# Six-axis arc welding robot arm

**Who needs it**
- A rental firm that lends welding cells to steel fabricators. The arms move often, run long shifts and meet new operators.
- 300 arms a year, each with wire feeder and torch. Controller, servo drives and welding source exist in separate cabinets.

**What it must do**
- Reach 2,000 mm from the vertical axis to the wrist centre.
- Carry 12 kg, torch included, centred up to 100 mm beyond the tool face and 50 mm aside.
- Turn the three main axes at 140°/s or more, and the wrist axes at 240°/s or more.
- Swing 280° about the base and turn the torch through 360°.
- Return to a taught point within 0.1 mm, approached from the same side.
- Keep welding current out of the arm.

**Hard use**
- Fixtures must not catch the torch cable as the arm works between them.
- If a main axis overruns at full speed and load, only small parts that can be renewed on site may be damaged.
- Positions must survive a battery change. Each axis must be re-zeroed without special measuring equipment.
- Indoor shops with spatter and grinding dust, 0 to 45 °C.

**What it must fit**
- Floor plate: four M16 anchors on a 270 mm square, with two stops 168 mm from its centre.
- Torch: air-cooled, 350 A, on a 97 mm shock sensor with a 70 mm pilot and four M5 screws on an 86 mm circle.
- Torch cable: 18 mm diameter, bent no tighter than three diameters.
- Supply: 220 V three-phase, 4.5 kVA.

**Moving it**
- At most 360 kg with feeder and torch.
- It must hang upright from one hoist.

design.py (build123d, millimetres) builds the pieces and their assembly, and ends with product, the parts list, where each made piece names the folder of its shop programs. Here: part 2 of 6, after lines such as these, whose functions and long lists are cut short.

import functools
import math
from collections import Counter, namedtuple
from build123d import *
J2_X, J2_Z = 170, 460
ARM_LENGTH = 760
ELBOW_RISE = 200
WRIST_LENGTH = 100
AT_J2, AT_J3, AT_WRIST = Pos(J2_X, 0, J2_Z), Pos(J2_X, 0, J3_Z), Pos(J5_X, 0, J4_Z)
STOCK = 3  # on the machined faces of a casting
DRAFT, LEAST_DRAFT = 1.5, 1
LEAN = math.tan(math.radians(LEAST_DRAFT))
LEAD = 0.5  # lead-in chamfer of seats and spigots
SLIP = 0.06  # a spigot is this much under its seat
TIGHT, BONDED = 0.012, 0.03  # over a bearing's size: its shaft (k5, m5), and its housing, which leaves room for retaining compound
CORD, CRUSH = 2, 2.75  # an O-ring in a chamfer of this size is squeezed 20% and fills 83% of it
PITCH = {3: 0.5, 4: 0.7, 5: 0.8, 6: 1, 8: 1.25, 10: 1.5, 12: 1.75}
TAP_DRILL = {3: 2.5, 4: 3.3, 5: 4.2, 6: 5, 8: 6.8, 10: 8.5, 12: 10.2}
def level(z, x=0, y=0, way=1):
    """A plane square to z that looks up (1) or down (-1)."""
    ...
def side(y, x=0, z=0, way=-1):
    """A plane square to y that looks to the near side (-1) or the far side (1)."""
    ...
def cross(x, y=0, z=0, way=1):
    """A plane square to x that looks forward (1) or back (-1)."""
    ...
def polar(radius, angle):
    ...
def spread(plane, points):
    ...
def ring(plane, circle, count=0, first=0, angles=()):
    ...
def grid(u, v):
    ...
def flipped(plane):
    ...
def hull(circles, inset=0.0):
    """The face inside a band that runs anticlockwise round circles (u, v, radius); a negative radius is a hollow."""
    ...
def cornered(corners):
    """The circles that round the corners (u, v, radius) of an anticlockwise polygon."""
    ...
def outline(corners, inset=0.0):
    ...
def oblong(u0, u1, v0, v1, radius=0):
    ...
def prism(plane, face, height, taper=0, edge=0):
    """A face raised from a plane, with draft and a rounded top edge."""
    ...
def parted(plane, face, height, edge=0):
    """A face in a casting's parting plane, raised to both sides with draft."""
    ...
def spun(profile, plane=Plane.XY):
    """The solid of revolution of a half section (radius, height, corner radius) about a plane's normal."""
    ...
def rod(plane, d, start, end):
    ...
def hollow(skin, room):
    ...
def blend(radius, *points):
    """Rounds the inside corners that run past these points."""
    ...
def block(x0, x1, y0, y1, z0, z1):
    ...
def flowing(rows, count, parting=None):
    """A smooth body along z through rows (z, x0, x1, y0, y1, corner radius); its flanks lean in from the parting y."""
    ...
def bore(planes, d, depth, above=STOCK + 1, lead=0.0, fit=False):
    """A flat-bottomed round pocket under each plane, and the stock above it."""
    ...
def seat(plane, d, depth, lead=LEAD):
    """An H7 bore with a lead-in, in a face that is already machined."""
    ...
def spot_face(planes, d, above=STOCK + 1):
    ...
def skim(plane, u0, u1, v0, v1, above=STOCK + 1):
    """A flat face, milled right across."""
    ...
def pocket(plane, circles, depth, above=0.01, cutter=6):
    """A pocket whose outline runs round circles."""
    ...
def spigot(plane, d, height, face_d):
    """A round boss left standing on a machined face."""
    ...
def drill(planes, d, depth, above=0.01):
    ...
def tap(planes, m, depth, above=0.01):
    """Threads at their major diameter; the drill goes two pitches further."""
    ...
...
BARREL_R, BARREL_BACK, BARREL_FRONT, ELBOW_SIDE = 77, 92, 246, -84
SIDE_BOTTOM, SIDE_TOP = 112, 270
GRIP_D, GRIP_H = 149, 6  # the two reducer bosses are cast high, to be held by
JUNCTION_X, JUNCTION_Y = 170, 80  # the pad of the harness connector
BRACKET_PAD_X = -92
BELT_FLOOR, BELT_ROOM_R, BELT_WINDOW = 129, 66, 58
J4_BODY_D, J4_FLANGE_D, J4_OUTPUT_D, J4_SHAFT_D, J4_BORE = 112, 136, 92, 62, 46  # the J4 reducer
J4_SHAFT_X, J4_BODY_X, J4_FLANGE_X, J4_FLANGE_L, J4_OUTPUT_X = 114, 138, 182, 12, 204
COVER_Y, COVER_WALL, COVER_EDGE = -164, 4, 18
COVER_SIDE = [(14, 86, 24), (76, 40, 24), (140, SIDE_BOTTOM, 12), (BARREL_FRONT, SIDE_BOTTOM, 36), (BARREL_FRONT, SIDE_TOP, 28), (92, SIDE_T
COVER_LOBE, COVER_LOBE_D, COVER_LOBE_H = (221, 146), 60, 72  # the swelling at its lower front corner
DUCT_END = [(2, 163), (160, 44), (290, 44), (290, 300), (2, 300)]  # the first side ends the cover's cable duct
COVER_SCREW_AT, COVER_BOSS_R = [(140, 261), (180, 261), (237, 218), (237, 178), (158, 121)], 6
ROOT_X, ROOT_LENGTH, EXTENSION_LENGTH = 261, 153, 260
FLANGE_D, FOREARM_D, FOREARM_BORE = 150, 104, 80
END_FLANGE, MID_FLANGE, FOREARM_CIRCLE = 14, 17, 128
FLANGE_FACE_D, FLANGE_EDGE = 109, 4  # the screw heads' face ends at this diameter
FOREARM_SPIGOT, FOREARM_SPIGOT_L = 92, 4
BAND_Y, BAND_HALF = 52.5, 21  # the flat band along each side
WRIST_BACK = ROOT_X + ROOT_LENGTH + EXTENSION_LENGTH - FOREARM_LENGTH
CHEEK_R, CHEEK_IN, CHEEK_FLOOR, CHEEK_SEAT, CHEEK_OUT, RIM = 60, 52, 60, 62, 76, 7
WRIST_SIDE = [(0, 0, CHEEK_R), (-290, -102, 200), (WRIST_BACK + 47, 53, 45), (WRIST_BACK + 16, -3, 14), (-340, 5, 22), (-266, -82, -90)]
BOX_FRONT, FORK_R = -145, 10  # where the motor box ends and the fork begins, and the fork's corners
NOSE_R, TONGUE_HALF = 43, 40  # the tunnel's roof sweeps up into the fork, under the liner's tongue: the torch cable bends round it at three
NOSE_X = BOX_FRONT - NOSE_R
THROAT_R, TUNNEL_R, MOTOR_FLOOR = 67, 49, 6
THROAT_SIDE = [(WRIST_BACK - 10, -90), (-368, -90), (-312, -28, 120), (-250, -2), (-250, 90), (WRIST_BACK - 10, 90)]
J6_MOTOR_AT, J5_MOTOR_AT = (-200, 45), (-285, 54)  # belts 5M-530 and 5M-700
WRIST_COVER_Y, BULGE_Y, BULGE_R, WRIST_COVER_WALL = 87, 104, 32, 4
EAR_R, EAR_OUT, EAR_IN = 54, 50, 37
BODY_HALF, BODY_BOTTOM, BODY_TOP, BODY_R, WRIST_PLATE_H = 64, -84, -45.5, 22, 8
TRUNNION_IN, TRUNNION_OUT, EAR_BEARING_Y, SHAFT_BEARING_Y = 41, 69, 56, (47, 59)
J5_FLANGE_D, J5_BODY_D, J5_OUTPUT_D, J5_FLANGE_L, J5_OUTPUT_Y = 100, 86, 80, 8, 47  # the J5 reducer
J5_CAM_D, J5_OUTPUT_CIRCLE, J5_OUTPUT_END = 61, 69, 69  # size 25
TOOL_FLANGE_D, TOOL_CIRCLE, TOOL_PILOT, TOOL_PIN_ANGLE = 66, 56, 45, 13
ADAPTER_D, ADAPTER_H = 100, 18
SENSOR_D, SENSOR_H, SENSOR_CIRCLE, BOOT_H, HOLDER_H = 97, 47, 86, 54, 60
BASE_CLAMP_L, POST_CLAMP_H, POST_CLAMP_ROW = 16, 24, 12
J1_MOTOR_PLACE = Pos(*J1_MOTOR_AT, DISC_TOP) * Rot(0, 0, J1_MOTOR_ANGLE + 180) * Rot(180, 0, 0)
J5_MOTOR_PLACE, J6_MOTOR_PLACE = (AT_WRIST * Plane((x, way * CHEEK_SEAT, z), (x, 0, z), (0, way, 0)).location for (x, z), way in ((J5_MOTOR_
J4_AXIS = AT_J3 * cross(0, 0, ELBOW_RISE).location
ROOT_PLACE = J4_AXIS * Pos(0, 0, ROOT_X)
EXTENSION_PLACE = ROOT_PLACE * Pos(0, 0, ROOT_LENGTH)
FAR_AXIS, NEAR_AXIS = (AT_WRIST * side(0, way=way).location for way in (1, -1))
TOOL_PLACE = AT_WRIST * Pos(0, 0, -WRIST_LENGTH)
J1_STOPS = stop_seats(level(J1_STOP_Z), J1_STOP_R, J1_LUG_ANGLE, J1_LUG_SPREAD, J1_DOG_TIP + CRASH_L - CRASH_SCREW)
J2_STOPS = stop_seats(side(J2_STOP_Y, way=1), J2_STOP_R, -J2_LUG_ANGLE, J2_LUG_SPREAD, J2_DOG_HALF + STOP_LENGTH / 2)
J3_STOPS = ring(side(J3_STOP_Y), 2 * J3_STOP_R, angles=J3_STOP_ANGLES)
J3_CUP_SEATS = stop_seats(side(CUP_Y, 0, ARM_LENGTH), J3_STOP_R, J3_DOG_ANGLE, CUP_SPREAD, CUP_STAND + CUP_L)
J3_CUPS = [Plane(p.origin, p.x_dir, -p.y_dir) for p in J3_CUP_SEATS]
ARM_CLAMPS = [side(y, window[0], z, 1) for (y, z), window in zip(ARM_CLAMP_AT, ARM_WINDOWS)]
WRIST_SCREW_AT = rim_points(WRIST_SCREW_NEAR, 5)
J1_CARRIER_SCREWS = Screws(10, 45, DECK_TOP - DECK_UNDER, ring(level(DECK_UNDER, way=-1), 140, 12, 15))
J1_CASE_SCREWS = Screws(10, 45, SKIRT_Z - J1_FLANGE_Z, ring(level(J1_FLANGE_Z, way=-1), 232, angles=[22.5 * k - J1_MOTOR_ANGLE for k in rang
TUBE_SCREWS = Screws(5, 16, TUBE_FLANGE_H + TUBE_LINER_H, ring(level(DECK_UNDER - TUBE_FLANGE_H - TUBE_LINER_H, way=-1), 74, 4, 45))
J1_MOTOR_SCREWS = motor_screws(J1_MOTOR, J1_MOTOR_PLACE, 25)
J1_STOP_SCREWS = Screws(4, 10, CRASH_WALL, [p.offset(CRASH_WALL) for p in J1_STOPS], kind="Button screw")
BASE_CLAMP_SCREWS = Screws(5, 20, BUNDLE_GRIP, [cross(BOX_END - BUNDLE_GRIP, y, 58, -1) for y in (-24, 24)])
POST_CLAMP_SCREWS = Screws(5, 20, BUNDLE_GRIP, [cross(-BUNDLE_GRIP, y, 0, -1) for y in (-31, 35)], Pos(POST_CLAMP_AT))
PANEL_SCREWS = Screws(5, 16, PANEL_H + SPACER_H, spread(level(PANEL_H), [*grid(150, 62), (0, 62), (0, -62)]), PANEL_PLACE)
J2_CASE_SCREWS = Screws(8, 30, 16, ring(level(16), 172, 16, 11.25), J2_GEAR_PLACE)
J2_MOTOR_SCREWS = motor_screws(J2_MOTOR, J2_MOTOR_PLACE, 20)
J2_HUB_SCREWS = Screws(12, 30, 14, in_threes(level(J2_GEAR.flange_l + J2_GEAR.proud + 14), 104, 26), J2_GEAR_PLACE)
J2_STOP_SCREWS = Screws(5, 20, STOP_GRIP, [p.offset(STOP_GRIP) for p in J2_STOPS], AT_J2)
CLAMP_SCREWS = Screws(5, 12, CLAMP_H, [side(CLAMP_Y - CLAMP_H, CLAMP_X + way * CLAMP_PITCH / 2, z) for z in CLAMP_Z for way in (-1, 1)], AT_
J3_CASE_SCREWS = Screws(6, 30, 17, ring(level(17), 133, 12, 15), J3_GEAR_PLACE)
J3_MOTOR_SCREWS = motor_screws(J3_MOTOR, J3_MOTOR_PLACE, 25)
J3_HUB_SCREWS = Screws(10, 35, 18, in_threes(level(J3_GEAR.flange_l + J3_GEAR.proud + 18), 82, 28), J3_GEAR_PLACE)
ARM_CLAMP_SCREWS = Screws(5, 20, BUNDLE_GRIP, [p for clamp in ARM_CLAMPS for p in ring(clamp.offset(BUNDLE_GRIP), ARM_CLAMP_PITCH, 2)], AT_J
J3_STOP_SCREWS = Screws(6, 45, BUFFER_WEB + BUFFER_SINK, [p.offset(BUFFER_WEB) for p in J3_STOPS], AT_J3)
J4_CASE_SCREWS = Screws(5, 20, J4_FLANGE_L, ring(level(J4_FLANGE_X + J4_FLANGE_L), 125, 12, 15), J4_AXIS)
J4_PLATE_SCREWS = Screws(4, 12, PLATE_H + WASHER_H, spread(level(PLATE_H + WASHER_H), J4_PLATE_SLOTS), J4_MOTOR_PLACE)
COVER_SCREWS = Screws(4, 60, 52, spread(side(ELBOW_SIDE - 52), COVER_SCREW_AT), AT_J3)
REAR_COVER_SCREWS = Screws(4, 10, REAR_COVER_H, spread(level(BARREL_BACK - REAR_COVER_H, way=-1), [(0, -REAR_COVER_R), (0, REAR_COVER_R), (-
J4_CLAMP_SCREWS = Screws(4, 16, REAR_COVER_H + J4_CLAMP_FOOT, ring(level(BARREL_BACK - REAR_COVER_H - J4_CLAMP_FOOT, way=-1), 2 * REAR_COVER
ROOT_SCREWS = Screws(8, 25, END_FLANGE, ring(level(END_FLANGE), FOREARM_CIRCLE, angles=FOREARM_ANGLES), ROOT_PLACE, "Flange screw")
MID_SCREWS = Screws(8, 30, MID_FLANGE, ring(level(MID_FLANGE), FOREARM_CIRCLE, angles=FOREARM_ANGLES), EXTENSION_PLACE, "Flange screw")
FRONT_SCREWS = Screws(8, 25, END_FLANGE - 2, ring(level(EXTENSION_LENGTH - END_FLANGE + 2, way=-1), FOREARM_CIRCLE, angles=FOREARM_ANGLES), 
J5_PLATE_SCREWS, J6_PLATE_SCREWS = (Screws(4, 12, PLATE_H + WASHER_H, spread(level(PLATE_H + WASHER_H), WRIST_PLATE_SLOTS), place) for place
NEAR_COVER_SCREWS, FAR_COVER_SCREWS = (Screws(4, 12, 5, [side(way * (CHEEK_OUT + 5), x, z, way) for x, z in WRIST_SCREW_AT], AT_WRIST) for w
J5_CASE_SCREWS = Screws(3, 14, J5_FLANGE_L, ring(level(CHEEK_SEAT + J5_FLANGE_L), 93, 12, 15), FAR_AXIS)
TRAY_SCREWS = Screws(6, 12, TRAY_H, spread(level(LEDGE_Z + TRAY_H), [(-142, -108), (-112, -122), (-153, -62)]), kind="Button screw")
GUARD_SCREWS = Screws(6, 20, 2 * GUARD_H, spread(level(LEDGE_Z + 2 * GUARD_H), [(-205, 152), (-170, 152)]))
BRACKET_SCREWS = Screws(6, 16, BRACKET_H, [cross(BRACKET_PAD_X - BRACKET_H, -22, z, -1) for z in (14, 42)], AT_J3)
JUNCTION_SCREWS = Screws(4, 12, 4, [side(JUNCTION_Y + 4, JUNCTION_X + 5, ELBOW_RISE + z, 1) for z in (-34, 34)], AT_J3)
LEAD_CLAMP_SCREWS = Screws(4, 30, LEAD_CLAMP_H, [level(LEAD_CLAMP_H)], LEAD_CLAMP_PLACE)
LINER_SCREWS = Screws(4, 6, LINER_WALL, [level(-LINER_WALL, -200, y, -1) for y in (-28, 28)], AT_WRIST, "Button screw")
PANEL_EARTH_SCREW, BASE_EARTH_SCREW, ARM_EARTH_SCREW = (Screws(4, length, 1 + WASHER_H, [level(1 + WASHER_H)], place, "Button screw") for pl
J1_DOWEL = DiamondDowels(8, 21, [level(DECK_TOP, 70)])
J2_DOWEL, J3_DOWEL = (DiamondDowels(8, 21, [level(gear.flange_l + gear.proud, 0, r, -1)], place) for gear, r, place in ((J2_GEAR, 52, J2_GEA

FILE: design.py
J4_DOWEL = DiamondDowels(6, 13, [level(J4_OUTPUT_X, 38, 0, -1)], J4_AXIS)
ROOT_DOWEL, MID_DOWEL, FRONT_DOWEL = (DiamondDowels(6, 13, ring(level(z), FOREARM_CIRCLE, angles=[-45]), ROOT_PLACE) for z in (0, ROOT_LENGTH, ROOT_LENGTH + EXTENSION_LENGTH))
J5_DOWELS = DiamondDowels(4, 11, ring(level(J5_OUTPUT_Y), J5_OUTPUT_CIRCLE, 2), FAR_AXIS)
J6_DOWEL = DiamondDowels(4, 11, [level(BODY_BOTTOM - 2, *polar(TOOL_CIRCLE / 2, TOOL_PIN_ANGLE))], AT_WRIST)
# The two in the torch adapter are round, as narrow lands would bed into its laminate.
TOOL_DOWEL = Dowels(4, 10, [level(-WRIST_LENGTH, *polar(TOOL_CIRCLE / 2, TOOL_PIN_ANGLE), -1)], AT_WRIST)
SENSOR_DOWEL = Dowels(4, 10, [level(-ADAPTER_H, 0, SENSOR_CIRCLE / 2, -1)], TOOL_PLACE)

# ================================================================ zero holes
# Each axis has an H7 hole on either side of its joint. At zero, one pin goes through both (J1, J3), or a gauge with two pins enters both.
ZERO_D, ZERO_DEPTH, J1_ZERO_R, J3_ZERO_AT, J4_ZERO_R, J5_ZERO_ANGLE = 5, 6, 144, (-27, -99), 83, 30
J3_ZERO_LUG = (J3_ZERO_AT[0] - 12, J3_ZERO_AT[0] + 12, J3_ZERO_AT[1] - 12, -66)
J1_ZERO = level(DRUM_TOP, 0, J1_ZERO_R), level(DISC_TOP, 0, J1_ZERO_R)
J2_ZERO = cross(J2_X - J2_BOSS_R, -45, J2_Z, -1), cross(-J2_HUB_R, -115, 0, -1)
J3_ZERO = side(J3_LUG_Y, J3_ZERO_AT[0], ARM_LENGTH + J3_ZERO_AT[1], 1), side(-48, *J3_ZERO_AT, 1)
J4_ZERO = side(J4_ZERO_R, 224, ELBOW_RISE, 1), cross(FLANGE_D / 2, 0, ROOT_X - 6.5)
J5_ZERO = [Plane(Rot(0, -J5_ZERO_ANGLE, 0) * cross(r, y).location) for r, y in ((CHEEK_R, 56.5), (EAR_R, 43.5))]
J6_ZERO = cross(-BODY_HALF - 1, 0, BODY_BOTTOM + 6, -1), cross(-ADAPTER_D / 2, 0, -ADAPTER_H / 2, -1)

# ================================================================ grease ways
# Grease goes in on the motor's side of each cycloidal reducer and leaves by its carrier, and crosses the J6 gear room; each plug is a set screw in thread sealant.
# The hub caps shut the outlets of J2 and J3.
PLUG_M, PLUG_L, DRAIN_M, DRAIN_D, DRAIN_R, DRAIN_Z = 8, 8, 12, 8, 48, 66
J1_INLET, J1_DRAIN = level(DISC_TOP, -30, -64), side(DRUM_R - 1, 0, DRAIN_Z, 1)
J2_INLET, J2_OUTLET = side(J2_MOTOR_Y, J2_X, J2_Z - 72, 1), side(J2_HUB_OUT + J2_CAP_H)
J3_INLET = Plane(Rot(0, 168, 0) * level(J3_BOSS_R, 0, J3_CASE_Y + J3_GEAR.spigot_l + J3_GEAR.gap / 2).location)
J3_OUTLET = side(J3_HUB_OUT + J3_CAP_SINK, 0, ARM_LENGTH)
J6_PLUGS = [cross(47, -29), cross(-47, 0, -35, -1)]
J4_PAD_X, J4_PAD_Z = 168, ELBOW_RISE + BARREL_R + 11  # it takes the M8 eye bolt for the sling's third leg, which keeps the robot upright


# ================================================================ castings
# A skin is the outside as cast, with stock on the faces that are machined; rooms are what the cores leave open.
def stop_lug(seats, inner, outer, flank):
    """The plan of the lug between two seats; its flanks lie that far ahead of them."""
    a, b = (seat.location for seat in seats)
    corners = [(place * Pos(u, flank)).position for place, u in ((a, inner), (a, outer), (b, -outer), (b, -inner))]
    flat = Plane(seats[0].z_dir * seats[0].origin.dot(seats[0].z_dir), (1, 0, 0), seats[0].z_dir)
    return outline([(*tuple(flat.to_local_coords(c))[:2], 3) for c in corners])


def stop_pockets(seats):
    half, back = STOP_WIDTH / 2 + 5, STOP_LENGTH / 2
    for plane in seats:
        pocket(plane, cornered([(-half, -back - 4, 4.5), (half, -back - 4, 4.5), (half, back, 4.5), (-half, back, 4.5)]), 0, STOP_H + 1, 8)


def zero_hole(plane, depth=ZERO_DEPTH):
    ream([plane], ZERO_D, depth, above=2)


def grease_ways(planes, depth, m=PLUG_M, length=PLUG_L):
    tap(planes, m, math.ceil(length + 1.5 * PITCH[m]), above=1)
    drill(planes, TAP_DRILL[m], depth)


def j1_lug():
    """Its flanks lie square to the crash boxes, between two buttresses, and it has a fillet all round its root."""
    (x0, x1, inner), (x2, x3, outer) = J1_BUTTRESSES
    end = J1_STOPS[0].from_local_coords((0, CRASH_SCREW + CRASH_GAP - 0.2, 0))
    flank = [(x, end.Y + (end.X - x) * math.tan(math.radians(J1_LUG_SPREAD)), 6) for x in (x1, x2)]
    far = [(x0, inner, 3), (x1, inner, 6), *flank, (x2, outer, 8), (x3, outer, 8)]
    with BuildPart() as lug:
        add(prism(level(BOX_TOP), outline([*far, *((x, -y, r) for x, y, r in far[::-1])]), J1_LUG_TOP - BOX_TOP, DRAFT))
        add(block(x3 - 8, x0 + 8, -outer - 8, outer + 8, BOX_TOP - 5, BOX_TOP))
        fillet(faces().filter_by(Plane.XY).sort_by(Axis.Z)[1].inner_wires()[0].edges(), J1_LUG_FILLET)
    return lug.part


def blend_section(z, wall_r, radius, face_y, sink):
    """The hollow that leads from a round wall into a flat face; it sinks a little into both."""
    r, y = wall_r - sink, face_y + sink
    centre = Vector(math.sqrt((r + radius) ** 2 - (radius - y) ** 2), y - radius)
    on_wall, on_post, inside = centre * (r / (r + radius)), Vector(centre.X, y), Vector(math.sqrt(r * r - y * y) - 5, y + 6)
    return level(z) * Wire([Edge.make_tangent_arc(on_post, (-1, 0, 0), on_wall), Edge.make_line(on_wall, inside), Edge.make_line(inside, on_post)])


def box_blend():
    """Between the drum and the near side of the connector box."""
    rear, front = (Vector(corner[:2]) for corner in BOX_PLAN[2:4])
    angle = (front - rear).get_angle(Vector(1, 0))
    sections = [blend_section(z, DRUM_R - LEAN * (z - FOOT_H), BOX_BLEND, front.rotate(Axis.Z, -angle).Y + LEAN * (z - BASE_PARTING), 0.3) for z in (FOOT_H - 2, BOX_TOP - 4)]
    return Solid.make_loft(sections).mirror(Plane.YZ).rotate(Axis.Z, angle)


def base_skin():
    foot = oblong(FOOT_BACK, FOOT, -FOOT, FOOT, FOOT_R)
    parting, datum = level(BASE_PARTING), FOOT + DATUM_PAD + 2
    with BuildPart() as skin:
        for plan in (foot, outline([(DATUM_X, -datum, 1), (datum, -datum, FOOT_R), (datum, DATUM_Y, 1), (DATUM_X, DATUM_Y, 1)])):
            add(prism(parting, plan, FOOT_H - BASE_PARTING, DRAFT))
            add(prism(parting, plan, BASE_PARTING + STOCK, DRAFT).mirror(parting))
        add(prism(parting, oblong(BOX_BACK + 10, FOOT_BACK + 30, -161, 161), FOOT_H - BASE_PARTING, DRAFT))
        add(spun([(0, 10), (DRUM_R + 6, 10), (DRUM_R + 6, FOOT_H), (DRUM_R, FOOT_H, 5), (DRUM_R - 2.6, DRUM_TOP + STOCK), (0, DRUM_TOP + STOCK)]))
        add(prism(parting, outline([(x - 4 * (x == BOX_BACK), y, r + 3) for x, y, r in BOX_PLAN]), BOX_TOP - BASE_PARTING, 1, 3))
        blend(5, (-DRUM_R, 0, BOX_TOP))
        add([box_blend(), box_blend().mirror(Plane.XZ), j1_lug()])
        add([spun([(0, -8), (4.7, -8), (4.4, STOCK), (0, STOCK)], p) for p in J1_STOPS])
    return skin.part


def base_rooms():
    """The drum above and below its deck, the connector box and the harness way between them."""
    upper = spun([(0, DRUM_TOP + 20), (0, DECK_TOP + STOCK), (J1_CARRIER_D / 2 - STOCK, DECK_TOP + STOCK), (J1_CARRIER_D / 2 - STOCK, DECK_TOP + 7),
                  (J1_CARRIER_D / 2 + 12, DECK_TOP + 7), (J1_CARRIER_D / 2 + 16, DECK_TOP), (DRUM_INSIDE - 9, DECK_TOP, 8),
                  (DRUM_INSIDE - 9, SKIRT_Z - 20), (DRUM_INSIDE, SKIRT_Z - 5), (DRUM_INSIDE, DRUM_TOP + 20)])
    lower = spun([(0, -20), (DRUM_INSIDE - 22, -20), (DRUM_INSIDE - 26, DECK_UNDER - STOCK, 8), (0, DECK_UNDER - STOCK)])
    with BuildPart() as rooms:
        add([upper, lower, rod(Plane.XY, TUBE_D - 2 * STOCK, 30, 100)])
        add(prism(cross(BOX_BACK - 20), oblong(-140, 140, BASE_PARTING + BOX_WALL, BOX_TOP - BOX_WALL, 10), BOX_DEPTH + 20, edge=6))
        add(prism(cross(BOX_BACK), oblong(-84, 84, BASE_PARTING + BOX_WALL, BOX_TOP - BOX_WALL - 8, 10), BOX_END - BOX_BACK, edge=6))
        add(prism(level(LOOP_ROOM_Z[0]), outline(LOOP_ROOM), LOOP_ROOM_Z[1] - LOOP_ROOM_Z[0], edge=6))
        add(prism(cross(BOX_BACK + 30), oblong(-60, 60, 12, DECK_UNDER - 6, 8), 160))
        add(block(BOX_BACK - 20, BOX_BACK, -170, 170, BASE_PARTING, BOX_TOP + 2))
    return rooms.part


@functools.cache
def base_casting():
    return base_skin() - base_rooms()


def make_base():
    with BuildPart() as base:
        add(base_casting())
        skim(level(0, way=-1), FOOT_BACK - 2, FOOT + 7, -FOOT - 7, FOOT + 7)
        edge = FOOT + DATUM_PAD + 9
        for ends in (((DATUM_X, edge), (FOOT, edge)), ((edge, -DATUM_Y), (edge, FOOT))):
            pocket(level(0, way=-1), [(u, v, 9) for u, v in ends], FOOT_H + 0.5, cutter=16)
        spot_face(level(DECK_UNDER, way=-1), 162)
        J1_CARRIER_SCREWS.clear()
        TUBE_SCREWS.tap()
        spot_face(level(DRUM_TOP), 2 * DRUM_R + 4)
        spot_face(level(DECK_TOP + 4), J1_CARRIER_D + 34)
        seat(level(DECK_TOP + 4), J1_CARRIER_D, 4)
        seat(level(DECK_TOP), TUBE_D, DECK_TOP - DECK_UNDER + 1, CRUSH)
        J1_DOWEL.ream()
        zero_hole(J1_ZERO[0])
        bore(level(DECK_TOP, 0, DRAIN_R), DRAIN_D + 2 * CORD, HUB_RING_DEPTH, 0.01)
        drill([level(DECK_TOP, 0, DRAIN_R)], DRAIN_D, DECK_TOP - DRAIN_Z)
        grease_ways([J1_DRAIN], J1_DRAIN.origin.Y - DRAIN_R, DRAIN_M, DRAIN_M)
        spot_face(J1_STOPS, 12)
        anchors = spread(level(FOOT_H), grid(ANCHOR_PITCH / 2, ANCHOR_PITCH / 2))  # M16
        bore(anchors, ANCHOR_FACE, ANCHOR_SINK, 0.01)
        drill(anchors, ANCHOR_HOLE, FOOT_H + 1)
        for screws in (J1_STOP_SCREWS, BASE_CLAMP_SCREWS, PANEL_SCREWS, BASE_EARTH_SCREW):
            screws.tap()
    return base.part

@functools.cache
def turret_skin():
    j2, parting = side(0, J2_X, J2_Z), level(TURRET_PARTING)
    inside = [(r - WALL, *rest) for r, *rest in WALL_OUTSIDE[::-1]]
    with BuildPart() as wall:
        add(spun([*WALL_OUTSIDE, *inside]))
        add(Solid.make_loft([blend_section(*row, POST_ROWS[2][3], 1.5) for row in WALL_BLEND]))
        add(prism(side(160), outline(WALL_SIDE), 320), mode=Mode.INTERSECT)
        add(block(-20, FAR_WALL_X, 0, 170, 190, 400), mode=Mode.SUBTRACT)
        add(flowing(POST_ROWS, 12))
        add(flowing(POST_ROOM, 8), mode=Mode.SUBTRACT)
    with BuildPart() as turret:
        add(spun([(0, SKIRT_Z - STOCK), (SKIRT_R - 0.8, SKIRT_Z - STOCK), (SKIRT_R, DISC_UNDER, 3), (DISC_R + 0.5, DISC_UNDER, 2), (DISC_R - 0.5, DISC_TOP, 4), (46, DISC_TOP),
                  (43, DISC_TOP + STOCK), (0, DISC_TOP + STOCK)]))
        add(wall.part)
        add(prism(side(-116), outline([(-4, 176), (22, 176), (20, 240), (6, 290, 4), (-8, 290, 3)]), 35, edge=3))  # the rib that the tray ends at
        add(prism(parting, hull(LEDGE_PLAN), LEDGE_H, DRAFT))
        pad = Pos(J1_MOTOR_AT) * Rot(0, 0, 45) * oblong(-68.5, 68.5, -68.5, 68.5, 27)
        add(prism(parting, pad, DISC_TOP + STOCK - TURRET_PARTING, LEAST_DRAFT))
        add([prism(level(LUG_Z), hull([(LUG_AT[0], way * LUG_AT[1], LUG_R), (LUG_AT[0] * 0.7, way * LUG_AT[1] * 0.6, LUG_R + 14)]), LUG_H, edge=3) for way in (-1, 1)])
        tip, dog = (oblong(J1_DOG[0], J1_DOG[1], -half, half, 3) for half in (J1_DOG_TIP, J1_DOG[2]))
        shoulder = parting.offset(J1_DOG_TAPER)
        add([Solid.make_loft([(parting * tip).outer_wire(), (shoulder * dog).outer_wire()], True), prism(shoulder, dog, J1_DOG[4] - shoulder.origin.Z),
             block(DISC_R - 15, J1_DOG[0] + 5, 3 - J1_DOG_TIP, J1_DOG_TIP - 3, TURRET_PARTING, 212), block(DISC_R - 15, J1_DOG[0] + 5, 3 - J1_DOG[2], J1_DOG[2] - 3, shoulder.origin.Z, 212)])
        add(spun([(0, -J2_MOTOR_Y - STOCK), (J2_PAD_R, -J2_MOTOR_Y - STOCK, 3), (J2_PAD_R, -J2_BOSS_Y, 3), (J2_BOSS_R, -J2_BOSS_Y, 3), (J2_BOSS_R, STOCK - J2_CASE_Y, 3), (0, STOCK - J2_CASE_Y)], j2))
        blend(5, (132, -46, 340), (115, -46, 236), (115, 16, 236), (190, 0, 235), (93, -113, LUG_Z + LUG_H), (93, 113, LUG_Z + LUG_H))
        add(prism(flipped(parting), tip, TURRET_PARTING - J1_DOG[3], LEAST_DRAFT))
        add([prism(j2.offset(50), Rot(0, 0, angle) * oblong(J2_STOP_R - 13, J2_STOP_R + 13, -J2_DOG_HALF, J2_DOG_HALF, 3), -J2_DOG_Y - 50, edge=2) for angle in J2_DOG_ANGLES])
        add(prism(j2.offset(24), Rot(0, 0, J2_DOG_ANGLES[1]) * oblong(J2_PAD_R, J2_STOP_R + 13, -J2_DOG_HALF, J2_DOG_HALF, 3), 40))  # the rear dog's root
        add(prism(cross(*POST_CLAMP_AT), oblong(-38, 42, -POST_CLAMP_H / 2, POST_CLAMP_H / 2, 4), 26))
    return turret.part


def turret_rooms():
    """The room of the J1 gears, and that of the J2 reducer."""
    j2, ceiling = side(0, J2_X, J2_Z), J1_BEARING_Z - 2 * STOCK
    gears = spun([(0, SKIRT_Z - 25), (J1_SPIGOT_D / 2 - STOCK, SKIRT_Z - 25), (J1_SPIGOT_D / 2 - STOCK, J1_CASE_TOP - STOCK), (79, J1_CASE_TOP - STOCK), (79, ceiling),
                  (TUBE_D / 2 - 2, ceiling), (TUBE_D / 2 - 2, DISC_TOP + STOCK), (0, DISC_TOP + STOCK)])
    reducer = rod(j2, J2_GEAR.spigot - 2 * STOCK, -J2_CASE_Y - J2_GEAR.spigot_l - J2_GEAR.gap + STOCK, 80)
    return [gears + rod(Plane(J1_MOTOR_PLACE), 54, -STOCK, 40), reducer + rod(j2, J2_GEAR.sleeve - 4, -10, 80)]


@functools.cache
def turret_casting():
    return turret_skin() - turret_rooms()


def cycloid_seat(face, motor_face, gear, motor, seal):
    """The seats of a solid-shaft reducer, of its input seal and of its motor, on the two faces of a boss."""
    floor = face.offset(-gear.spigot_l - gear.gap)
    seat(face, gear.spigot, gear.spigot_l + gear.gap, CRUSH)
    seat(floor, seal[1], seal[2])
    bore(floor.offset(-seal[2]), gear.sleeve + 3, (floor.origin - motor_face.origin).length - seal[2] + 1, 0.01)
    seat(motor_face, motor.pilot, motor.pilot_h + 0.5)


def make_turret():
    under, top, motor_pad = level(SKIRT_Z, way=-1), level(DISC_TOP), level(DISC_TOP, *J1_MOTOR_AT)
    case_face, motor_face = side(J2_CASE_Y, J2_X, J2_Z), side(J2_MOTOR_Y, J2_X, J2_Z, 1)
    with BuildPart() as turret:
        add(turret_casting())
        spot_face(under, 2 * SKIRT_R + 4)
        seat(under, J1_SPIGOT_D, J1_CASE_TOP + 1 - SKIRT_Z, CRUSH)
        bore(level(J1_CASE_TOP + 1, way=-1), 164, J1_BEARING_Z - 2 - J1_CASE_TOP - 1, 0.01)
        seat(level(J1_BEARING_Z - 2, way=-1), THIN_BEARING[1] + BONDED, THIN_BEARING[2] + 2.5)
        bore(level(WHEEL_END + 0.5, way=-1), THIN_BEARING[1] - 8, 4.5, 0.01)
        J1_CASE_SCREWS.tap()
        spot_face(motor_pad, 176)
        spot_face(top, 94)
        seat(motor_pad, J1_MOTOR.pilot, J1_MOTOR.pilot_h + 0.5, CRUSH)
        bore(motor_pad.offset(-J1_MOTOR.pilot_h - 0.5), 62, DISC_TOP - J1_MOTOR.pilot_h - J1_CASE_TOP - 1, 0.01)
        seat(top, J1_SEAL[1], J1_SEAL[2])
        bore(top.offset(-J1_SEAL[2]), TUBE_D + 3, 10, 0.01)
        J1_MOTOR_SCREWS.tap()
        TRAY_SCREWS.tap(depth=LEDGE_H + 2)
        GUARD_SCREWS.tap(depth=LEDGE_H + 2)
        tap([level(LUG_Z + LUG_H, LUG_AT[0], way * LUG_AT[1]) for way in (-1, 1)], 12, LUG_H + 4)
        grease_ways([J1_INLET], DISC_TOP - J1_BEARING_Z + 4)
        POST_CLAMP_SCREWS.tap()
        zero_hole(J1_ZERO[1], DISC_TOP - DISC_UNDER + 1)
        zero_hole(J2_ZERO[0])
        spot_face(case_face, 2 * J2_BOSS_R + 2)
        spot_face(motor_face, 2 * J2_PAD_R + 4)
        cycloid_seat(case_face, motor_face, J2_GEAR, J2_MOTOR, J2_SEAL)
        J2_CASE_SCREWS.tap()
        J2_MOTOR_SCREWS.tap()
        grease_ways([J2_INLET], J2_MOTOR_Y - J2_CASE_Y - J2_GEAR.spigot_l)
    return turret.part


def clamp_pad(more):
    u, v = (size / 2 + more for size in ARM_CLAMP_SIZE[:2])
    return oblong(-u, u, -v, v, 4)


def arm_skin():
    j2, j3, parting = side(0), side(0, 0, ARM_LENGTH), -ARM_PARTING
    with BuildPart() as guide:
        hat = [(GUIDE_FOOT + 0.5, -135), (-GUIDE_FOOT - 0.5, -135), (-GUIDE_FOOT + 1, GUIDE_SHOULDER, 6), (-GUIDE_TOP, GUIDE_Y, 10), (GUIDE_TOP, GUIDE_Y, 10), (GUIDE_FOOT - 1, GUIDE_SHOULDER, 6)]
        add(prism(level(GUIDE_Z - 60, GUIDE_X), outline(hat), 120))
        ends = [(-135, 53), (GUIDE_SHOULDER + 2, 50, 10), (GUIDE_Y - 1, 33), (GUIDE_Y - 1, -33), (GUIDE_SHOULDER + 2, -50, 10), (-135, -53)]
        add(prism(cross(GUIDE_X - 60, 0, GUIDE_Z), outline(ends), 120), mode=Mode.INTERSECT)
    with BuildPart() as skin:
        add(flowing(ARM_ROWS, 26, ARM_PARTING))
        add(spun([(0, -J2_HUB_IN - STOCK), (J2_HUB_R - 1, -J2_HUB_IN - STOCK), (J2_HUB_R, parting), (J2_HUB_R - 0.5, -J2_HUB_OUT, 8), (0, -J2_HUB_OUT)], j2))
        add(spun([(0, -J3_HUB_IN - STOCK), (J3_HUB_R - 0.4, -J3_HUB_IN - STOCK), (J3_HUB_R, parting), (J3_HUB_R - 0.6, 140, 6), (J3_CAP_D / 2 + 1.5, 146, 6),
                  (J3_CAP_D / 2 + 0.5, STOCK - J3_HUB_OUT), (0, STOCK - J3_HUB_OUT)], j3))
        add(guide.part)
        inward, lug, root = side(ARM_PARTING, way=1), stop_lug(J2_STOPS, -13, 15, STOP_LENGTH / 2 - STOCK), ARM_PARTING - J2_STOP_Y
        add([prism(inward, lug, STOP_H - root, DRAFT), prism(inward, lug, 3, DRAFT).mirror(inward)])
        add([spun([(0, root - 3), (10.8, root - 3), (11, root), (10, STOCK), (0, STOCK)], p) for p in J2_STOPS])
        down, up, inner, outer = J3_DOG_ANGLE + J3_DOG_SPREAD, J3_DOG_ANGLE - J3_DOG_SPREAD, J3_STOP_R - 10, J3_STOP_R + 28
        corners = ((outer, 13, down, 4), (inner, 13, down, 4), (inner + 2, 0, J3_DOG_ANGLE, 40), (inner, -13, up, 4), (outer, -13, up, 4))
        dog = Pos(0, ARM_LENGTH) * outline([(*tuple(Vector(r, v).rotate(Axis.Z, angle))[:2], radius) for r, v, angle, radius in corners])
        add(prism(side(ARM_PARTING), dog, J3_DOG_Y - ARM_PARTING, DRAFT).mirror(side(ARM_PARTING)))
        add(prism(side(J3_DOG_Y), stop_lug(J3_CUP_SEATS, -10, 19, -CUP_SINK), J3_LUG_Y - J3_DOG_Y, DRAFT).mirror(side(J3_DOG_Y)))
        add([prism(p.offset(-12), clamp_pad(1), 12 + STOCK, DRAFT) for p in ARM_CLAMPS])
        add(prism(side(ARM_RIB[0][0], way=1), oblong(*ARM_RIB_X, -230, -50), 30, 2 * DRAFT) & prism(cross(-130), outline(ARM_RIB[::-1]).face(), 60))
        pad = hull([(-CLAMP_PITCH / 2, 0, CLAMP_WIDTH / 2 + 1), (CLAMP_PITCH / 2, 0, CLAMP_WIDTH / 2 + 1)])
        add([prism(side(-135, CLAMP_X, z), pad, STOCK - CLAMP_Y - 135 + 2, DRAFT) for z in CLAMP_Z])
        for plan, y, hub, d in ((J2_POCKET, J2_POCKET_Y, j2, J2_CAP_D + 12), (J3_POCKET, J3_POCKET_Y, j3, J3_CAP_D + 8)):
            add(prism(side(y - 50, way=1), mirror(hull(plan, -2.6), Plane.XZ, mode=Mode.PRIVATE).face(), 50, 3, 6) - spun([(0, -y - 1), (d / 2 + 2, -y - 1), (d / 2, 50 - y), (0, 51 - y)], hub), mode=Mode.SUBTRACT)
        blend(3, *((CLAMP_X, -152, z - CLAMP_WIDTH / 2 - 1) for z in CLAMP_Z))
        blend(8, *((GUIDE_X, -154, GUIDE_Z + way * 52) for way in (-1, 1)))
    return skin.part


def arm_rooms():
    """The cable way inside the arm with its two windows, and the way through the guide."""
    with BuildPart() as inner:
        add(flowing(ARM_ROOM, 10))
        add([prism(side(-80), hull([(x, z0, ARM_WINDOW_R), (x, z1, ARM_WINDOW_R)]), 40) for x, z0, z1 in ARM_WINDOWS])
    width, height = GUIDE_WAY
    return [inner.part, prism(level(GUIDE_Z - 62, GUIDE_X, GUIDE_Y + 6), oblong(-width / 2, width / 2, 0, height, 7), 124)]


@functools.cache
def arm_casting():
    return arm_skin() - arm_rooms()


def make_lower_arm():
    j2_in, j3_in = side(J2_HUB_IN, way=1), side(J3_HUB_IN, 0, ARM_LENGTH, 1)
    j2_out, j3_out = side(J2_HUB_OUT), side(J3_HUB_OUT, 0, ARM_LENGTH)
    with BuildPart() as arm:
        add(arm_casting())
        spot_face(j2_in, J2_GEAR.flange + 4, above=10)
        spot_face(j3_in, J3_GEAR.flange + 4)
        for face, gear in ((j2_in, J2_GEAR), (j3_in, J3_GEAR)):
            seat(face, gear.carrier, gear.proud - 2)
            bore(face.offset(2 - gear.proud), HUB_RING + 2 * CORD, HUB_RING_DEPTH, 0.01)
        spot_face(ARM_EARTH_SCREW.mouths(AT_J2), 40)
        ARM_EARTH_SCREW.tap(AT_J2)
        stop_pockets(J2_STOPS)
        J2_STOP_SCREWS.tap(AT_J2)
        ream([p.offset(CUP_SINK) for p in J3_CUPS], CUP_D, CUP_SINK, above=1)
        for plane in ARM_CLAMPS:
            pocket(plane, cornered([(u, v, 6) for u, v in grid(*(size / 2 + 2 for size in ARM_CLAMP_SIZE[:2]))]), 0, STOCK + 1, 10)
        ARM_CLAMP_SCREWS.tap(AT_J2)
        J2_DOWEL.ream(AT_J2)
        J3_DOWEL.ream(AT_J2)
        zero_hole(J2_ZERO[1])
        zero_hole(J3_ZERO[0])
        seat(j2_out, J2_CAP_D, J2_CAP_H)
        spot_face(j3_out, J3_CAP_D + 4, above=7)
        seat(j3_out, J3_CAP_SPIGOT, J3_CAP_SINK)
        tap([J2_OUTLET, J3_OUTLET], STEM_M, STEM_L + 3)
        drill([J2_OUTLET, J3_OUTLET], TAP_DRILL[PLUG_M], 29)
        J2_HUB_SCREWS.clear(AT_J2, sunk=13)
        J3_HUB_SCREWS.clear(AT_J2, sunk=10.5)
        for z in CLAMP_Z:
            pocket(side(CLAMP_Y, CLAMP_X, z), [(way * CLAMP_PITCH / 2, 0, CLAMP_WIDTH / 2 + 2) for way in (-1, 1)], 0, above=6, cutter=10)
        CLAMP_SCREWS.tap(AT_J2)
        drill(CLAMP_SCREWS.mouths(AT_J2), TAP_DRILL[CLAMP_SCREWS.m], J2_HUB_IN - CLAMP_Y + 4)  # they go on through the inner wall and drain the cable way
    return arm.part


@functools.cache
def elbow_skin():
    parting, j4, low = side(0), cross(0, 0, ELBOW_RISE), SIDE_BOTTOM - ELBOW_RISE
    with BuildPart() as barrel:
        add(prism(j4, hull([(0, 0, BARREL_R), (ELBOW_SIDE - STOCK, SIDE_TOP - ELBOW_RISE, 0), (ELBOW_SIDE - STOCK, low, 0), (0, low - 1.5, 0)]), BARREL_FRONT))
        add(parted(parting, oblong(BARREL_BACK - STOCK - 1.5, BARREL_FRONT - 0.2, 0, 300), 100), mode=Mode.INTERSECT)
        add(j4.location * drafted_disc(GRIP_D, BARREL_FRONT - 5, BARREL_FRONT + GRIP_H - 1.5))
    with BuildPart() as elbow:
        add(prism(parting, outline(WEB_SIDE), WEB_H, LEAST_DRAFT, 5))
        add(spun([(0, -J3_MOTOR_Y - STOCK), (J3_BOSS_R - 1, -J3_MOTOR_Y - STOCK), (J3_BOSS_R + 1, 0), (J3_BOSS_R - 0.3, 68, 4), (GRIP_D / 2 + 0.5, 70, 3), (GRIP_D / 2, GRIP_H - J3_CASE_Y),
                  (0, GRIP_H - J3_CASE_Y)], parting))
        add([spun([(0, -20), (BUFFER_BOSS / 2, -20), (BUFFER_BOSS / 2 - 0.5, 0, 1), (0, 0)], p) for p in J3_STOPS])
        add(barrel.part)
        add(Solid.make_loft([(side(y) * outline(corners)).outer_wire() for y, corners in
                             ((-55, [(104, 118, 3), (122, 80, 12), (182, 56, 4), (176, 118, 3)]), (-80, [(116, 118, 3), (128, 104, 12), (168, 96, 4), (164, 118, 3)]))]))  # gusset
        add(parted(side(0, J4_PAD_X, J4_PAD_Z), outline([(-21, -28), (21, -28), (17, 0, 5), (-17, 0, 5)]), 22, 4))
        add(prism(parting, oblong(BRACKET_PAD_X - STOCK, -60, 0, 56, 4), 42, LEAST_DRAFT, 3))
        add(prism(side(JUNCTION_Y - 22, JUNCTION_X, ELBOW_RISE, 1), oblong(-36.5, 36.5, -42.5, 42.5, 8), 22, DRAFT))
        add(prism(side(J3_ZERO[1].origin.Y), oblong(*J3_ZERO_LUG, 6), 18, DRAFT, 2))
        add(spun([(0, -12), (10, -12), (8, 0, 2), (0, 0)], J4_ZERO[0]))
        blend(5, (J4_PAD_X, -22, 275))
        blend(6, (67, -WEB_H, -52), (65, -WEB_H, 55))
    return elbow.part


def elbow_rooms():
    """The barrel with its belt window, the J3 reducer's room, which goes on round the motor's shaft, and the pocket in the web."""
    j3, j4, back, body = side(0), cross(0, 0, ELBOW_RISE), BARREL_BACK - 30, J4_BODY_D / 2
    barrel = spun([(0, back), (BELT_ROOM_R, back), (BELT_ROOM_R, BELT_FLOOR - STOCK), (J4_SHAFT_D / 2 + 4, BELT_FLOOR - STOCK), (J4_SHAFT_D / 2 + 4, J4_BODY_X - STOCK),
                   (body + STOCK + 1, J4_BODY_X - STOCK, 3), (body + STOCK + 1, J4_FLANGE_X - 16), (body - STOCK, J4_FLANGE_X - 12), (body - STOCK, J4_FLANGE_X + STOCK),
                   (J4_FLANGE_D / 2 - 2, J4_FLANGE_X + STOCK), (J4_FLANGE_D / 2 - 2, BARREL_FRONT + 35), (0, BARREL_FRONT + 35)], j4)
    window = prism(j4.offset(back), oblong(-100, -20, -BELT_WINDOW, BELT_WINDOW), BELT_FLOOR - STOCK - back)
    floor, bore_r, way = -J3_CASE_Y - J3_GEAR.spigot_l - J3_GEAR.gap + STOCK, J3_GEAR.spigot / 2 - STOCK, J3_GEAR.sleeve / 2 - 2
    reducer = spun([(0, -25), (way, -25), (way, 14), (46, 14, 6), (46, 40, 6), (way, 40), (way, floor), (bore_r, floor), (bore_r, 120), (0, 120)], j3)
    return [barrel + window, reducer, prism(j3, outline(WEB_POCKET), -WEB_FLOOR, DRAFT, 5)]


@functools.cache
def elbow_casting():
    return elbow_skin() - elbow_rooms()


def make_elbow_housing():
    case_face, motor_face = side(J3_CASE_Y), side(J3_MOTOR_Y, way=1)
    front, back = cross(BARREL_FRONT, 0, ELBOW_RISE), cross(BARREL_BACK, 0, ELBOW_RISE, -1)
    with BuildPart() as elbow:
        add(elbow_casting())
        spot_face(case_face, GRIP_D + 4, above=GRIP_H + 1)
        spot_face(motor_face, 2 * J3_BOSS_R + 4)
        cycloid_seat(case_face, motor_face, J3_GEAR, J3_MOTOR, J3_SEAL)
        J3_CASE_SCREWS.tap(AT_J3)
        J3_MOTOR_SCREWS.tap(AT_J3)
        seat(J3_STOPS, BUFFER_D, BUFFER_SINK)
        J3_STOP_SCREWS.tap(AT_J3)
        skim(side(ELBOW_SIDE), BARREL_BACK - 6, BARREL_FRONT + 6, SIDE_BOTTOM - 2, ELBOW_RISE + BARREL_R + 2)
        COVER_SCREWS.tap(AT_J3)
        spot_face(front, GRIP_D + 4, above=GRIP_H + 1)
        seat(front, J4_SEAL[1], J4_SEAL[2] + 1)
        bore(front.offset(-J4_SEAL[2] - 1), J4_FLANGE_D + 1, BARREL_FRONT - J4_SEAL[2] - 1 - J4_FLANGE_X, 0.01)
        seat(cross(J4_FLANGE_X, 0, ELBOW_RISE), J4_BODY_D, 17)
        J4_CASE_SCREWS.tap(AT_J3)
        skim(back, ELBOW_SIDE - 10, BARREL_R + 2, -BARREL_R - 2, ELBOW_RISE - SIDE_BOTTOM + 1.6, above=STOCK + 2)
        skim(cross(BRACKET_PAD_X, -21, 28, -1), -23, 23, -30, 30)
        pocket(cross(BELT_FLOOR, 0, ELBOW_RISE, -1), cornered([(-104, 0.5 - BELT_WINDOW, 9), (-30, 0.5 - BELT_WINDOW, 9), (-30, BELT_WINDOW - 0.5, 9), (-104, BELT_WINDOW - 0.5, 9)]), 0, STOCK + 1, 16)
        J4_PLATE_SCREWS.tap(AT_J3)
        REAR_COVER_SCREWS.tap(AT_J3)
        J4_CLAMP_SCREWS.tap(AT_J3)
        BRACKET_SCREWS.tap(AT_J3)
        JUNCTION_SCREWS.tap(AT_J3)
        LEAD_CLAMP_SCREWS.tap(AT_J3)
        grease_ways([J3_INLET], J3_BOSS_R - J3_GEAR.spigot / 2 + 2)
        zero_hole(J3_ZERO[1], 19)
        zero_hole(J4_ZERO[0])
        tap([level(J4_PAD_Z, J4_PAD_X)], 8, 15)
    return elbow.part


def elbow_cover_shapes():
    """The outside, and the room in it."""
    rim, depth = side(ELBOW_SIDE + STOCK), ELBOW_SIDE + STOCK - COVER_Y
    with BuildPart() as room:
        add(prism(rim.offset(-1), outline(COVER_SIDE, COVER_WALL), depth + 1 - COVER_WALL, DRAFT, COVER_EDGE - COVER_WALL))
        add(prism(rim.offset(-1), outline([(*p, 10) for p in DUCT_END], COVER_WALL), depth + 2, 2 * DRAFT), mode=Mode.INTERSECT)
        for x, z in COVER_SCREW_AT:  # each screw's boss runs out into the nearest wall
            wall = outline(COVER_SIDE).outer_wire().closest_points((x, z))[0]
            add(prism(rim.offset(-2), hull([(x, z, COVER_BOSS_R), (wall.X, wall.Y, COVER_BOSS_R)]), depth + 2, -LEAST_DRAFT), mode=Mode.SUBTRACT)
    with BuildPart() as skin:
        add(prism(rim, outline(COVER_SIDE), depth, DRAFT, COVER_EDGE))
        add(prism(rim.offset(-1), outline(DUCT_END), depth + 2, 2 * DRAFT), mode=Mode.INTERSECT)
        add(prism(rim, Pos(COVER_LOBE) * disc(COVER_LOBE_D), COVER_LOBE_H, DRAFT, 12))
    return skin.part, room.part


def make_elbow_cover():
    with BuildPart() as cover:
        hollow(*elbow_cover_shapes())
        skim(side(ELBOW_SIDE, way=1), 40, BARREL_FRONT + 8, -276, -74)
        COVER_SCREWS.clear(AT_J3, sunk=30)
    return cover.part


def drafted_disc(d, z0, z1, edges=(0, 0)):
    """A flange that thickens toward the parting plane, x = 0; edges: the radii of its back and front edge."""
    r, lean = d / 2 + 1, d / 2 * LEAN
    low, high = z0 - lean - 0.2, z1 + lean + 0.2
    return spun([(0, low), (d / 2, low, edges[0]), (d / 2, high, edges[1]), (0, high)]) & prism(side(r), outline([(-r, z0), (0, z0 - lean), (r, z0), (r, z1), (0, z1 + lean), (-r, z1)]), 2 * r)


def forearm_tube_skin(length, back, front):
    """A tube with a flange at each end and a flat band along each side."""
    r, s = FOREARM_D / 2, STOCK - 1
    with BuildPart() as skin:
        add(spun([(0, 2), (r + 4.5, 2), (r + 4.5, back), (r, back + 5, 6), (r, length - front - 5, 6), (r + 4.5, length - front), (r + 4.5, length - 2), (0, length - 2)]))
        add([drafted_disc(FLANGE_D, -s, back + 1, (0, FLANGE_EDGE)), drafted_disc(FLANGE_D, length - front - 1, length + s, (FLANGE_EDGE, 0)),
             drafted_disc(FOREARM_SPIGOT + 2 * s, -FOREARM_SPIGOT_L - s, 0)])
        band = outline([(-BAND_Y, -BAND_HALF + 1, 2), (-40, -BAND_HALF - 1), (40, -BAND_HALF - 1), (BAND_Y, -BAND_HALF + 1, 2), (BAND_Y, BAND_HALF - 1, 2), (40, BAND_HALF + 1),
                        (-40, BAND_HALF + 1), (-BAND_Y, BAND_HALF - 1, 2)])
        add(prism(level(5), band, length - 10))
    return skin.part

def forearm_tube_faces(length, back, front):
    """What the lathe takes off: the flanges' outer faces, the spigot, the recess, and the faces that the screw heads bear on."""
    spigot, rim, head = (FOREARM_SPIGOT - SLIP) / 2, FLANGE_D / 2 + 2, FLANGE_FACE_D / 2
    return [spun([(0, -12), (rim, -12), (rim, 0), (spigot, 0), (spigot, LEAD - FOREARM_SPIGOT_L), (spigot - LEAD, -FOREARM_SPIGOT_L), (0, -FOREARM_SPIGOT_L)]),
            spun([(0, length + 10), (0, length - FOREARM_SPIGOT_L - 1), (FOREARM_SPIGOT / 2, length - FOREARM_SPIGOT_L - 1), (FOREARM_SPIGOT / 2, length - LEAD),
                  (FOREARM_SPIGOT / 2 + LEAD, length), (rim, length), (rim, length + 10)]),
            *(spun([(head, z), (rim, z), (rim, z + 3), (head, z + 3)]) for z in (back, length - front - 3))]


ROOT_SIZES, EXTENSION_SIZES = (ROOT_LENGTH, END_FLANGE, MID_FLANGE), (EXTENSION_LENGTH, MID_FLANGE, END_FLANGE - 2)


def make_root_tube():
    with BuildPart() as tube:
        add(forearm_tube_skin(*ROOT_SIZES))
        add([rod(Plane.XY, FOREARM_BORE, -20, ROOT_LENGTH + 20), *forearm_tube_faces(*ROOT_SIZES)], mode=Mode.SUBTRACT)
        ROOT_SCREWS.clear(ROOT_PLACE)
        MID_SCREWS.tap(ROOT_PLACE, MID_FLANGE + 3)
        ROOT_DOWEL.ream(ROOT_PLACE, mate=True)
        MID_DOWEL.ream(ROOT_PLACE)
    return tube.part


def make_extension():
    with BuildPart() as tube:
        add(forearm_tube_skin(*EXTENSION_SIZES))
        add([rod(Plane.XY, FOREARM_BORE, -20, EXTENSION_LENGTH + 20), *forearm_tube_faces(*EXTENSION_SIZES)], mode=Mode.SUBTRACT)
        MID_SCREWS.clear(EXTENSION_PLACE)
        FRONT_SCREWS.clear(EXTENSION_PLACE)
        MID_DOWEL.ream(EXTENSION_PLACE, mate=True)
        FRONT_DOWEL.ream(EXTENSION_PLACE)
    return tube.part


def motor_plane(place, y):
    """The plane of a wrist motor's plate, at a distance from the middle of the housing."""
    return Plane(AT_WRIST.inverse() * place).offset(y - CHEEK_SEAT)


@functools.cache
def wrist_housing_skin():
    parting, axis, wide = side(0), cross(WRIST_BACK), CHEEK_OUT + STOCK
    with BuildPart() as throat:
        add(spun([(0, 5), (FLANGE_D / 2, 5), (FLANGE_D / 2, 13, 2), (THROAT_R + 3, 16, 6), (THROAT_R, 60), (THROAT_R - 10, 180), (0, 180)], axis))
        add(parted(parting, outline(THROAT_SIDE), 90), mode=Mode.INTERSECT)
        add(block(WRIST_BACK + 20, 0, -90, 90, 12, 100), mode=Mode.SUBTRACT)
        add([axis.location * drafted_disc(d, back, 6) for d, back in ((FLANGE_D, 1 - STOCK), (FOREARM_SPIGOT + 2 * STOCK, 1 - STOCK - FOREARM_SPIGOT_L))])
    with BuildPart() as belt_room:
        add(prism(side(wide), hull(WRIST_SIDE, RIM), wide - CHEEK_FLOOR, DRAFT))
        add([spun([(0, 0), (6.5, 0), (7.2, 25), (0, 25)], p) for p in spread(side(wide), WRIST_SCREW_AT)], mode=Mode.SUBTRACT)
        add(prism(side(wide), oblong(WRIST_BACK, WRIST_BACK + 20, -30, 110), 25, -DRAFT), mode=Mode.SUBTRACT)
    with BuildPart() as housing:
        add(parted(parting, hull(WRIST_SIDE, -CHEEK_OUT * LEAN), wide))
        add(throat.part)
        add([belt_room.part, belt_room.part.mirror(Plane.XZ)], mode=Mode.SUBTRACT)
        add([prism(side(way * CHEEK_IN, way=way), disc(THIN_BEARING[1] + 11), height - CHEEK_IN, DRAFT) for way, height in ((1, CHEEK_SEAT + STOCK), (-1, CHEEK_SEAT + 6))])
        for place in (J5_MOTOR_PLACE, J6_MOTOR_PLACE):
            add(prism(motor_plane(place, CHEEK_FLOOR), outline([(u, v, 19 if u > 0 else 6) for u, v in grid(46, 31)]), CHEEK_SEAT + STOCK - CHEEK_FLOOR, DRAFT))
    return housing.part


def wrist_windows():
    """The two bores on the J5 axis, each motor's window, and one for its plugs in the other cheek."""
    windows = [prism(side(way * 40, way=way), disc(d), 45, LEAST_DRAFT) for way, d in ((1, J5_BODY_D - 2 * STOCK), (-1, THIN_BEARING[1] - 14))]
    for place in (J5_MOTOR_PLACE, J6_MOTOR_PLACE):
        windows += [prism(motor_plane(place, CHEEK_IN - 2), oblong(-33, 33, -32, 32, 3), 28, LEAST_DRAFT),
                    prism(flipped(motor_plane(place, 2 - CHEEK_IN)), oblong(-28, 28, -26, 26, 10), 13, LEAST_DRAFT)]
    return windows


def round_the_nose(plan, x):
    """A section of the fork, swept down and back to the tunnel's roof."""
    return Solid.revolve(level(NOSE_R) * plan, 90, Axis((x, 0, NOSE_R), (0, 1, 0)))


def wrist_housing_rooms():
    """The fork, the motor room over its floor, and the torch cable's tunnel under it."""
    axis, back, front = cross(WRIST_BACK), WRIST_BACK + 20, BOX_FRONT - MOTOR_FLOOR
    with BuildPart() as motor_room:
        add(prism(side(CHEEK_IN), hull(WRIST_SIDE, RIM - 1), 2 * CHEEK_IN))
        add(prism(side(60), outline([(back, MOTOR_FLOOR), (front, MOTOR_FLOOR, NOSE_R - MOTOR_FLOOR), (front, 110), (back, 110)]), 120), mode=Mode.INTERSECT)
        add(rod(axis, FOREARM_BORE, -40, 30) & block(-500, 0, -60, 60, MOTOR_FLOOR, 60))
    tunnel = spun([(0, -40), (FOREARM_BORE / 2, -40), (FOREARM_BORE / 2, 10), (TUNNEL_R, 36), (TUNNEL_R, 250), (0, 250)], axis) & block(-500, 0, -60, 60, -60, 0)
    nose = round_the_nose(oblong(BOX_FRONT, BOX_FRONT + 60, -CHEEK_IN, CHEEK_IN, FORK_R), NOSE_X)
    return [prism(level(-100), oblong(BOX_FRONT, 100, -CHEEK_IN, CHEEK_IN, FORK_R), 220), nose, motor_room.part, tunnel, *wrist_windows()]


@functools.cache
def wrist_housing_casting():
    return wrist_housing_skin() - wrist_housing_rooms()


def make_wrist_housing():
    near, far = side(-CHEEK_OUT), side(CHEEK_SEAT, way=1)
    with BuildPart() as housing:
        add(wrist_housing_casting())
        skim(near, WRIST_BACK - 4, CHEEK_R + 2, -CHEEK_R - 2, 100)
        skim(side(CHEEK_OUT, way=1), WRIST_BACK - 4, CHEEK_R + 2, -100, CHEEK_R + 2)
        for place in (J5_MOTOR_PLACE, J6_MOTOR_PLACE):
            pocket(motor_plane(place, CHEEK_SEAT), cornered([(u, v, 21 if u > 0 else 6) for u, v in grid(48, 33)]), 0, CHEEK_OUT - CHEEK_SEAT + 1, 10)
        bore(near, THIN_BEARING[1] + 1.5, CHEEK_OUT - EAR_BEARING_Y - THIN_BEARING[2], 0.01)
        seat(side(-EAR_BEARING_Y - THIN_BEARING[2]), THIN_BEARING[1] + BONDED, THIN_BEARING[2] + 0.5)
        bore(side(0.5 - EAR_BEARING_Y), THIN_BEARING[1] - 7, 4.5, 0.01)
        spot_face(far, J5_FLANGE_D + 1, above=CHEEK_OUT - CHEEK_SEAT + 1)
        bore(far, J5_BODY_D - 0.6, CHEEK_SEAT - CHEEK_IN + 1, 0.01, LEAD + 0.3)
        line_bore(side(CHEEK_IN), J5_BODY_D, CHEEK_SEAT - CHEEK_IN + 0.5)
        zero_hole(J5_ZERO[0])
        for screws in (NEAR_COVER_SCREWS, FAR_COVER_SCREWS):
            screws.tap(AT_WRIST)
        for screws in (J5_PLATE_SCREWS, J6_PLATE_SCREWS, J5_CASE_SCREWS):
            screws.tap(AT_WRIST, CHEEK_SEAT - CHEEK_IN + 1.5)
        LINER_SCREWS.tap(AT_WRIST, MOTOR_FLOOR + 1.5)
        back = cross(WRIST_BACK, way=-1)
        spot_face(back.offset(FOREARM_SPIGOT_L), FOREARM_SPIGOT + 10)
        spigot(back, FOREARM_SPIGOT - SLIP, FOREARM_SPIGOT_L, FLANGE_D + 4)
        FRONT_SCREWS.tap(AT_WRIST)
        FRONT_DOWEL.ream(AT_WRIST, mate=True)
    return housing.part


def wrist_cover_shapes(motor_at):
    """The outside of the near cover and the room in it; its bulge runs from the wrist centre to a motor's pulley."""
    rim, wall = side(STOCK - CHEEK_OUT), WRIST_COVER_WALL
    depth, bulge = WRIST_COVER_Y - CHEEK_OUT + STOCK, [(0, 0, BULGE_R), (*motor_at, BULGE_R)]
    with BuildPart() as room:
        add(prism(rim.offset(-1), hull(WRIST_SIDE, RIM), depth + 1 - wall, 3))
        add([spun([(0, -2), (6, -2), (6.6, depth), (0, depth)], p) for p in spread(rim, WRIST_SCREW_AT)], mode=Mode.SUBTRACT)
        add(prism(side(wall + 1 - WRIST_COVER_Y), hull(bulge, wall), BULGE_Y - WRIST_COVER_Y + 1, 8, 6))
    with BuildPart() as skin:
        add(prism(rim, hull(WRIST_SIDE), depth, 2, 5))
        add(prism(side(1 - WRIST_COVER_Y), hull(bulge), BULGE_Y - WRIST_COVER_Y + 1, 8, 10))
        blend(4, (BULGE_R, -WRIST_COVER_Y, 0))
    return skin.part, room.part


def far_cover_shapes():
    return [mirror(shape, Plane.XZ, mode=Mode.PRIVATE) for shape in wrist_cover_shapes(J5_MOTOR_AT)]


def make_near_wrist_cover():
    with BuildPart() as cover:
        hollow(*wrist_cover_shapes(J6_MOTOR_AT))
        skim(side(-CHEEK_OUT, way=1), WRIST_BACK - 4, CHEEK_R + 2, -100, CHEEK_R + 2)
        NEAR_COVER_SCREWS.clear(AT_WRIST, sunk=7, above=4)
    return cover.part


def make_far_wrist_cover():
    with BuildPart() as cover:
        hollow(*far_cover_shapes())
        skim(side(CHEEK_OUT), WRIST_BACK - 4, CHEEK_R + 2, -CHEEK_R - 2, 100)
        FAR_COVER_SCREWS.clear(AT_WRIST, sunk=7, above=4)
    return cover.part


def body_section(z, half):
    """Its ends lean in from the parting plane, y = 0."""
    end = half - 0.8
    return level(z) * outline([(-end, -EAR_OUT, BODY_R), (end, -EAR_OUT, BODY_R), (half + 0.5, 0), (end, EAR_OUT, BODY_R), (-end, EAR_OUT, BODY_R), (-half - 0.5, 0)]).outer_wire()
